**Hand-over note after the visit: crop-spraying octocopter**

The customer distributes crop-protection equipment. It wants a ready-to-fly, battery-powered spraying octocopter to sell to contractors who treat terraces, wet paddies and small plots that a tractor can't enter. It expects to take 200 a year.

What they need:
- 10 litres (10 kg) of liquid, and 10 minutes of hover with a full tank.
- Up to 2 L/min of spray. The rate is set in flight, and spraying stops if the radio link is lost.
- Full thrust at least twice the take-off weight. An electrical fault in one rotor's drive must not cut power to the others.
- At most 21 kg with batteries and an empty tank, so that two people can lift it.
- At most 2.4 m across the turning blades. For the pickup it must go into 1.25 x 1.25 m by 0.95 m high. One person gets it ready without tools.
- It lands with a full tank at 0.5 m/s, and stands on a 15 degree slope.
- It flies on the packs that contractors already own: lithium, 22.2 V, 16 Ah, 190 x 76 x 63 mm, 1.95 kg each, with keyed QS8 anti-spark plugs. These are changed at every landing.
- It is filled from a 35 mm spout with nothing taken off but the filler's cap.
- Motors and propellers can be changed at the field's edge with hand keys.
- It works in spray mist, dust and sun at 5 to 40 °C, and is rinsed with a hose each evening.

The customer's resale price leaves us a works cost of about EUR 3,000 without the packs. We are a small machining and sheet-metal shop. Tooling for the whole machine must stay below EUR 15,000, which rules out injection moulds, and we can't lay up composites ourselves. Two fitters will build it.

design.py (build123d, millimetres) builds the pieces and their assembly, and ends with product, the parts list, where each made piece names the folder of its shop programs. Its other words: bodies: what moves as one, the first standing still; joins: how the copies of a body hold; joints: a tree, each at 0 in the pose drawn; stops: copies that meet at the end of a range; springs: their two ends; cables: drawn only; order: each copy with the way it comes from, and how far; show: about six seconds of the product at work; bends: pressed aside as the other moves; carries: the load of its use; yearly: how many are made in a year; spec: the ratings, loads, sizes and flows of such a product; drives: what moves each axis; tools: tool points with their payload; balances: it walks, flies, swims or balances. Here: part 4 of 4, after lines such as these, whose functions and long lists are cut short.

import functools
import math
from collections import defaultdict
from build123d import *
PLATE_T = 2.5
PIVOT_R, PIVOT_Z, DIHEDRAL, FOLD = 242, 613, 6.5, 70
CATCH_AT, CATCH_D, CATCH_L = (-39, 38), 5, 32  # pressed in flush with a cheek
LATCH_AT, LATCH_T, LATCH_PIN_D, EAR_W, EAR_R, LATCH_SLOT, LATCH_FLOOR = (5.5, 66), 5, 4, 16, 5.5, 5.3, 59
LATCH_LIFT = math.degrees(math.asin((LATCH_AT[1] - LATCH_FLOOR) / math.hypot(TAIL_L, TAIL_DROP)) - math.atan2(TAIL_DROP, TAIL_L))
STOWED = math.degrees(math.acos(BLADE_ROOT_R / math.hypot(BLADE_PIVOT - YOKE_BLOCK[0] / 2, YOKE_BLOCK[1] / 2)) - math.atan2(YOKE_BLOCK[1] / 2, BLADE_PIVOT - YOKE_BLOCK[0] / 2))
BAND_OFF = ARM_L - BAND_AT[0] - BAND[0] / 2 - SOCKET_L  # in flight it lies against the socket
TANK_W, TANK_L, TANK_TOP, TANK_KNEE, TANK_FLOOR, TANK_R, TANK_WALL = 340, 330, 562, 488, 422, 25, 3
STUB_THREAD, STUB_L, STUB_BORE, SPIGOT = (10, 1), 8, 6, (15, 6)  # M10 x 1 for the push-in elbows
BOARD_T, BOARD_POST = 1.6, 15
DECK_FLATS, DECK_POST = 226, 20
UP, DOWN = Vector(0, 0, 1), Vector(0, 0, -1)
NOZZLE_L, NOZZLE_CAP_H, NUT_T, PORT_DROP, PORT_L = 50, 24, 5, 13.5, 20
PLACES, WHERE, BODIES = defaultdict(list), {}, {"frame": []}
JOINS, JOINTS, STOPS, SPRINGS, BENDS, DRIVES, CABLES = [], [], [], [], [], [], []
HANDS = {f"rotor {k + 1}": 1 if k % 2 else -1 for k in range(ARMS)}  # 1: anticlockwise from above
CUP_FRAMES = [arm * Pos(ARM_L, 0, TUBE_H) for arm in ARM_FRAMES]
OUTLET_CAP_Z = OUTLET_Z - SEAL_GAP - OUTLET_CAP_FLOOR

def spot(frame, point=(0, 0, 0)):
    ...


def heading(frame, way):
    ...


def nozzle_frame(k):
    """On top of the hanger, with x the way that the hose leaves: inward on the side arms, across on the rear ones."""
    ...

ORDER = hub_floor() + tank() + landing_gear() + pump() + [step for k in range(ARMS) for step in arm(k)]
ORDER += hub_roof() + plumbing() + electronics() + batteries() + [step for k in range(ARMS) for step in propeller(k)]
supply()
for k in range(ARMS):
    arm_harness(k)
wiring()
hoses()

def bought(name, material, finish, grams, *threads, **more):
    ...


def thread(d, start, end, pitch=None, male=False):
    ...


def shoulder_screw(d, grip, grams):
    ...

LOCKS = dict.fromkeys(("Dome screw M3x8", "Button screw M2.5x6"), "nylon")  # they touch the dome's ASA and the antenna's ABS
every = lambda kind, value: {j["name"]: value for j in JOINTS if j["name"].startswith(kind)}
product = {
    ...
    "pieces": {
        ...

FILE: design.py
        "Tank washer": bought("mudguard washer 5.3 x 30 x 1.2, A2", "stainless steel 304", "stainless steel", 6.5),
        "Tank pad": bought("rubber washer 8 x 30 x 3", "rubber EPDM", "black rubber", 2.3),
        "Mast pin": bought("spring pin ISO 8752 1.5 x 10, A2", "stainless steel 304", "stainless steel", 0.1),
        "Latch screw": shoulder_screw(LATCH_PIN_D, EAR_W, 3),
        "Nylon washer": {"bought": "NYLON M6"},
        "Disc spring pair": bought("two disc springs DIN 2093 C 12.5 x 6.2 x 0.35 in series, 1.6 high when free, 300 N/mm", "stainless spring steel 301", "stainless steel", 0.5, flexible=True),
        "Locknut M5": {"bought": "ISO7040 M5"},
        "Locknut M4": {"bought": "ISO10511 M4"},
        "Locknut M3": {"bought": "ISO10511 M3"},
        "Nozzle nut": {"bought": "ISO4035 M10x1", "finish": "blackened steel"},
        "Catch pin": {"bought": f"ISO2338 {CATCH_D}x{CATCH_L}", "finish": "stainless steel"},
        "Press nut": bought("broaching press nut M3 for laminate, with knurled shank", "stainless steel 303", "stainless steel", 0.3, thread(3, (0, 0, 1.5), (0, 0, -1.5))),
        "Dome spacer": bought("nylon spacer 3.2 x 6 x 2", "PA6", "black plastic", 0.1),
        "Board post": bought("nylon hexagon spacer M3 x 15", "PA6", "white plastic", 0.4, thread(3, (0, 0, 0), (0, 0, BOARD_POST))),
        "Deck post": bought("aluminium hexagon spacer M3 x 20, male and female", "aluminium", "aluminium", 1.5, thread(3, (0, 0, 0), (0, 0, -8), male=True), thread(3, (0, 0, DECK_POST), (0, 0, DECK_POST - 8))),
        **{name: {"bought": f"{'ISO4762' if name.startswith('Cap') else 'ISO7380'} {name.split()[-1]} A2 stainless, with {LOCKS.get(name, 'threadlocker')} patch", "material": "stainless steel 304",
                  "finish": "stainless steel" if name.startswith("Dome") else "blackened stainless steel"}
           for name in PLACES if " screw M" in name},
    },
    "bodies": BODIES,
    "joins": JOINS,
    "joints": JOINTS,
    "stops": STOPS,
    "springs": SPRINGS,
    "bends": BENDS,
    "drives": DRIVES,
    "tools": [{"on": "Tank-1", "at": [0, 0, TANK_KNEE], "payload_kg": 10}],
    "balances": True,
    # Supply rails
    #   44.4 V, 80 A hovering full; at full throttle 230 A, or 285 A on fresh packs, for seconds: two 6S packs in series (400 A), 8 AWG leads,
    #     two keyed QS8 plugs in the hub's left side, distribution board. No fuse is common to the arms; each pack has its own protection.
    #     Pulling a battery plug cuts every drive; in flight the pilot's radio disarms them, and a lost link stops the pump.
    #   44.4 V, 10 A hovering, 35 A peak an arm: 40 A fuse, XT60 outlet, two 14 AWG leads through bracket, socket and tube, 60 A speed controller, MR60 plug,
    #     three 14 AWG phase leads to the motor. The propeller sets that peak: 2.3 N m at 5400 rpm, on 0.068 N m/A.
    #     A grey signal pair from a plug on the flight controller runs with them. The motors have no brake or encoder.
    #   12 V, 4 A: XT30 outlet with a 5 A fuse, pump converter, pump switch board (the flight controller's servo pulse sets its duty), red and black lead,
    #     inline plug, pressure switch, pump.
    #   5 V, 1 A: XT30 outlet with a 5 A fuse, power module, flight controller; from there the receiver with two aerials, the satellite antenna and the status light.
    # Liquid: tank, strainer, clear hose, pump, clear hose, union, black hose, three tees, four nozzles: up to 2.3 L/min at 3 bar.
    "cables": CABLES,
    "carries": [{"on": ["Tank-1"], "newtons": 100}, {"on": ["Battery tray-1"], "newtons": 40}],  # 10 litres, and the packs
    "order": ORDER,
    "show": [
        {"move": every("band", BAND_OFF), "seconds": 0.4},
        {"move": every("blade", 90 + STOWED), "seconds": 0.8},
        {"move": {**{name: 1800 * hand for name, hand in HANDS.items()}, "pump": 1800}, "seconds": 2.5, "steady": True},
        {"move": every("blade", 0), "seconds": 0.6},
        {"move": every("band", 0), "seconds": 0.4},
        {"move": every("latch", LATCH_LIFT), "seconds": 0.3},
        {"move": every("arm", FOLD), "seconds": 1},
        {"move": every("arm", 0), "seconds": 1},
        {"move": every("latch", 0), "seconds": 0.2},
    ],
    "spec": {
        "grams": 16000,
        "volts": 44.4, "watts": 3600, "run_hours": 0.17,
        "loads": [{"on": "Motor plate-1", "newtons": 85, "way": heading(CUP_FRAMES[0], UP)}],  # one rotor at full thrust on fresh packs; it puts about 130 MPa into the hub's carbon plates
        "flows": [
            {"of": "water", "bar": 0.02, "in": [0, 0, TANK_FLOOR + 18], "out": [PORT_L, 0, OUTLET_CAP_Z - SPIGOT[1] - PORT_DROP], "bore": 2},
            {"of": "water", "bar": 4.8, "in": spot(nozzle_frame(2), (PORT_L, 0, NUT_T + PORT_DROP)), "out": spot(nozzle_frame(2), (0, 0, 3 - PLATE_T - NOZZLE_L - NOZZLE_CAP_H)), "bore": 1}],
    },
}
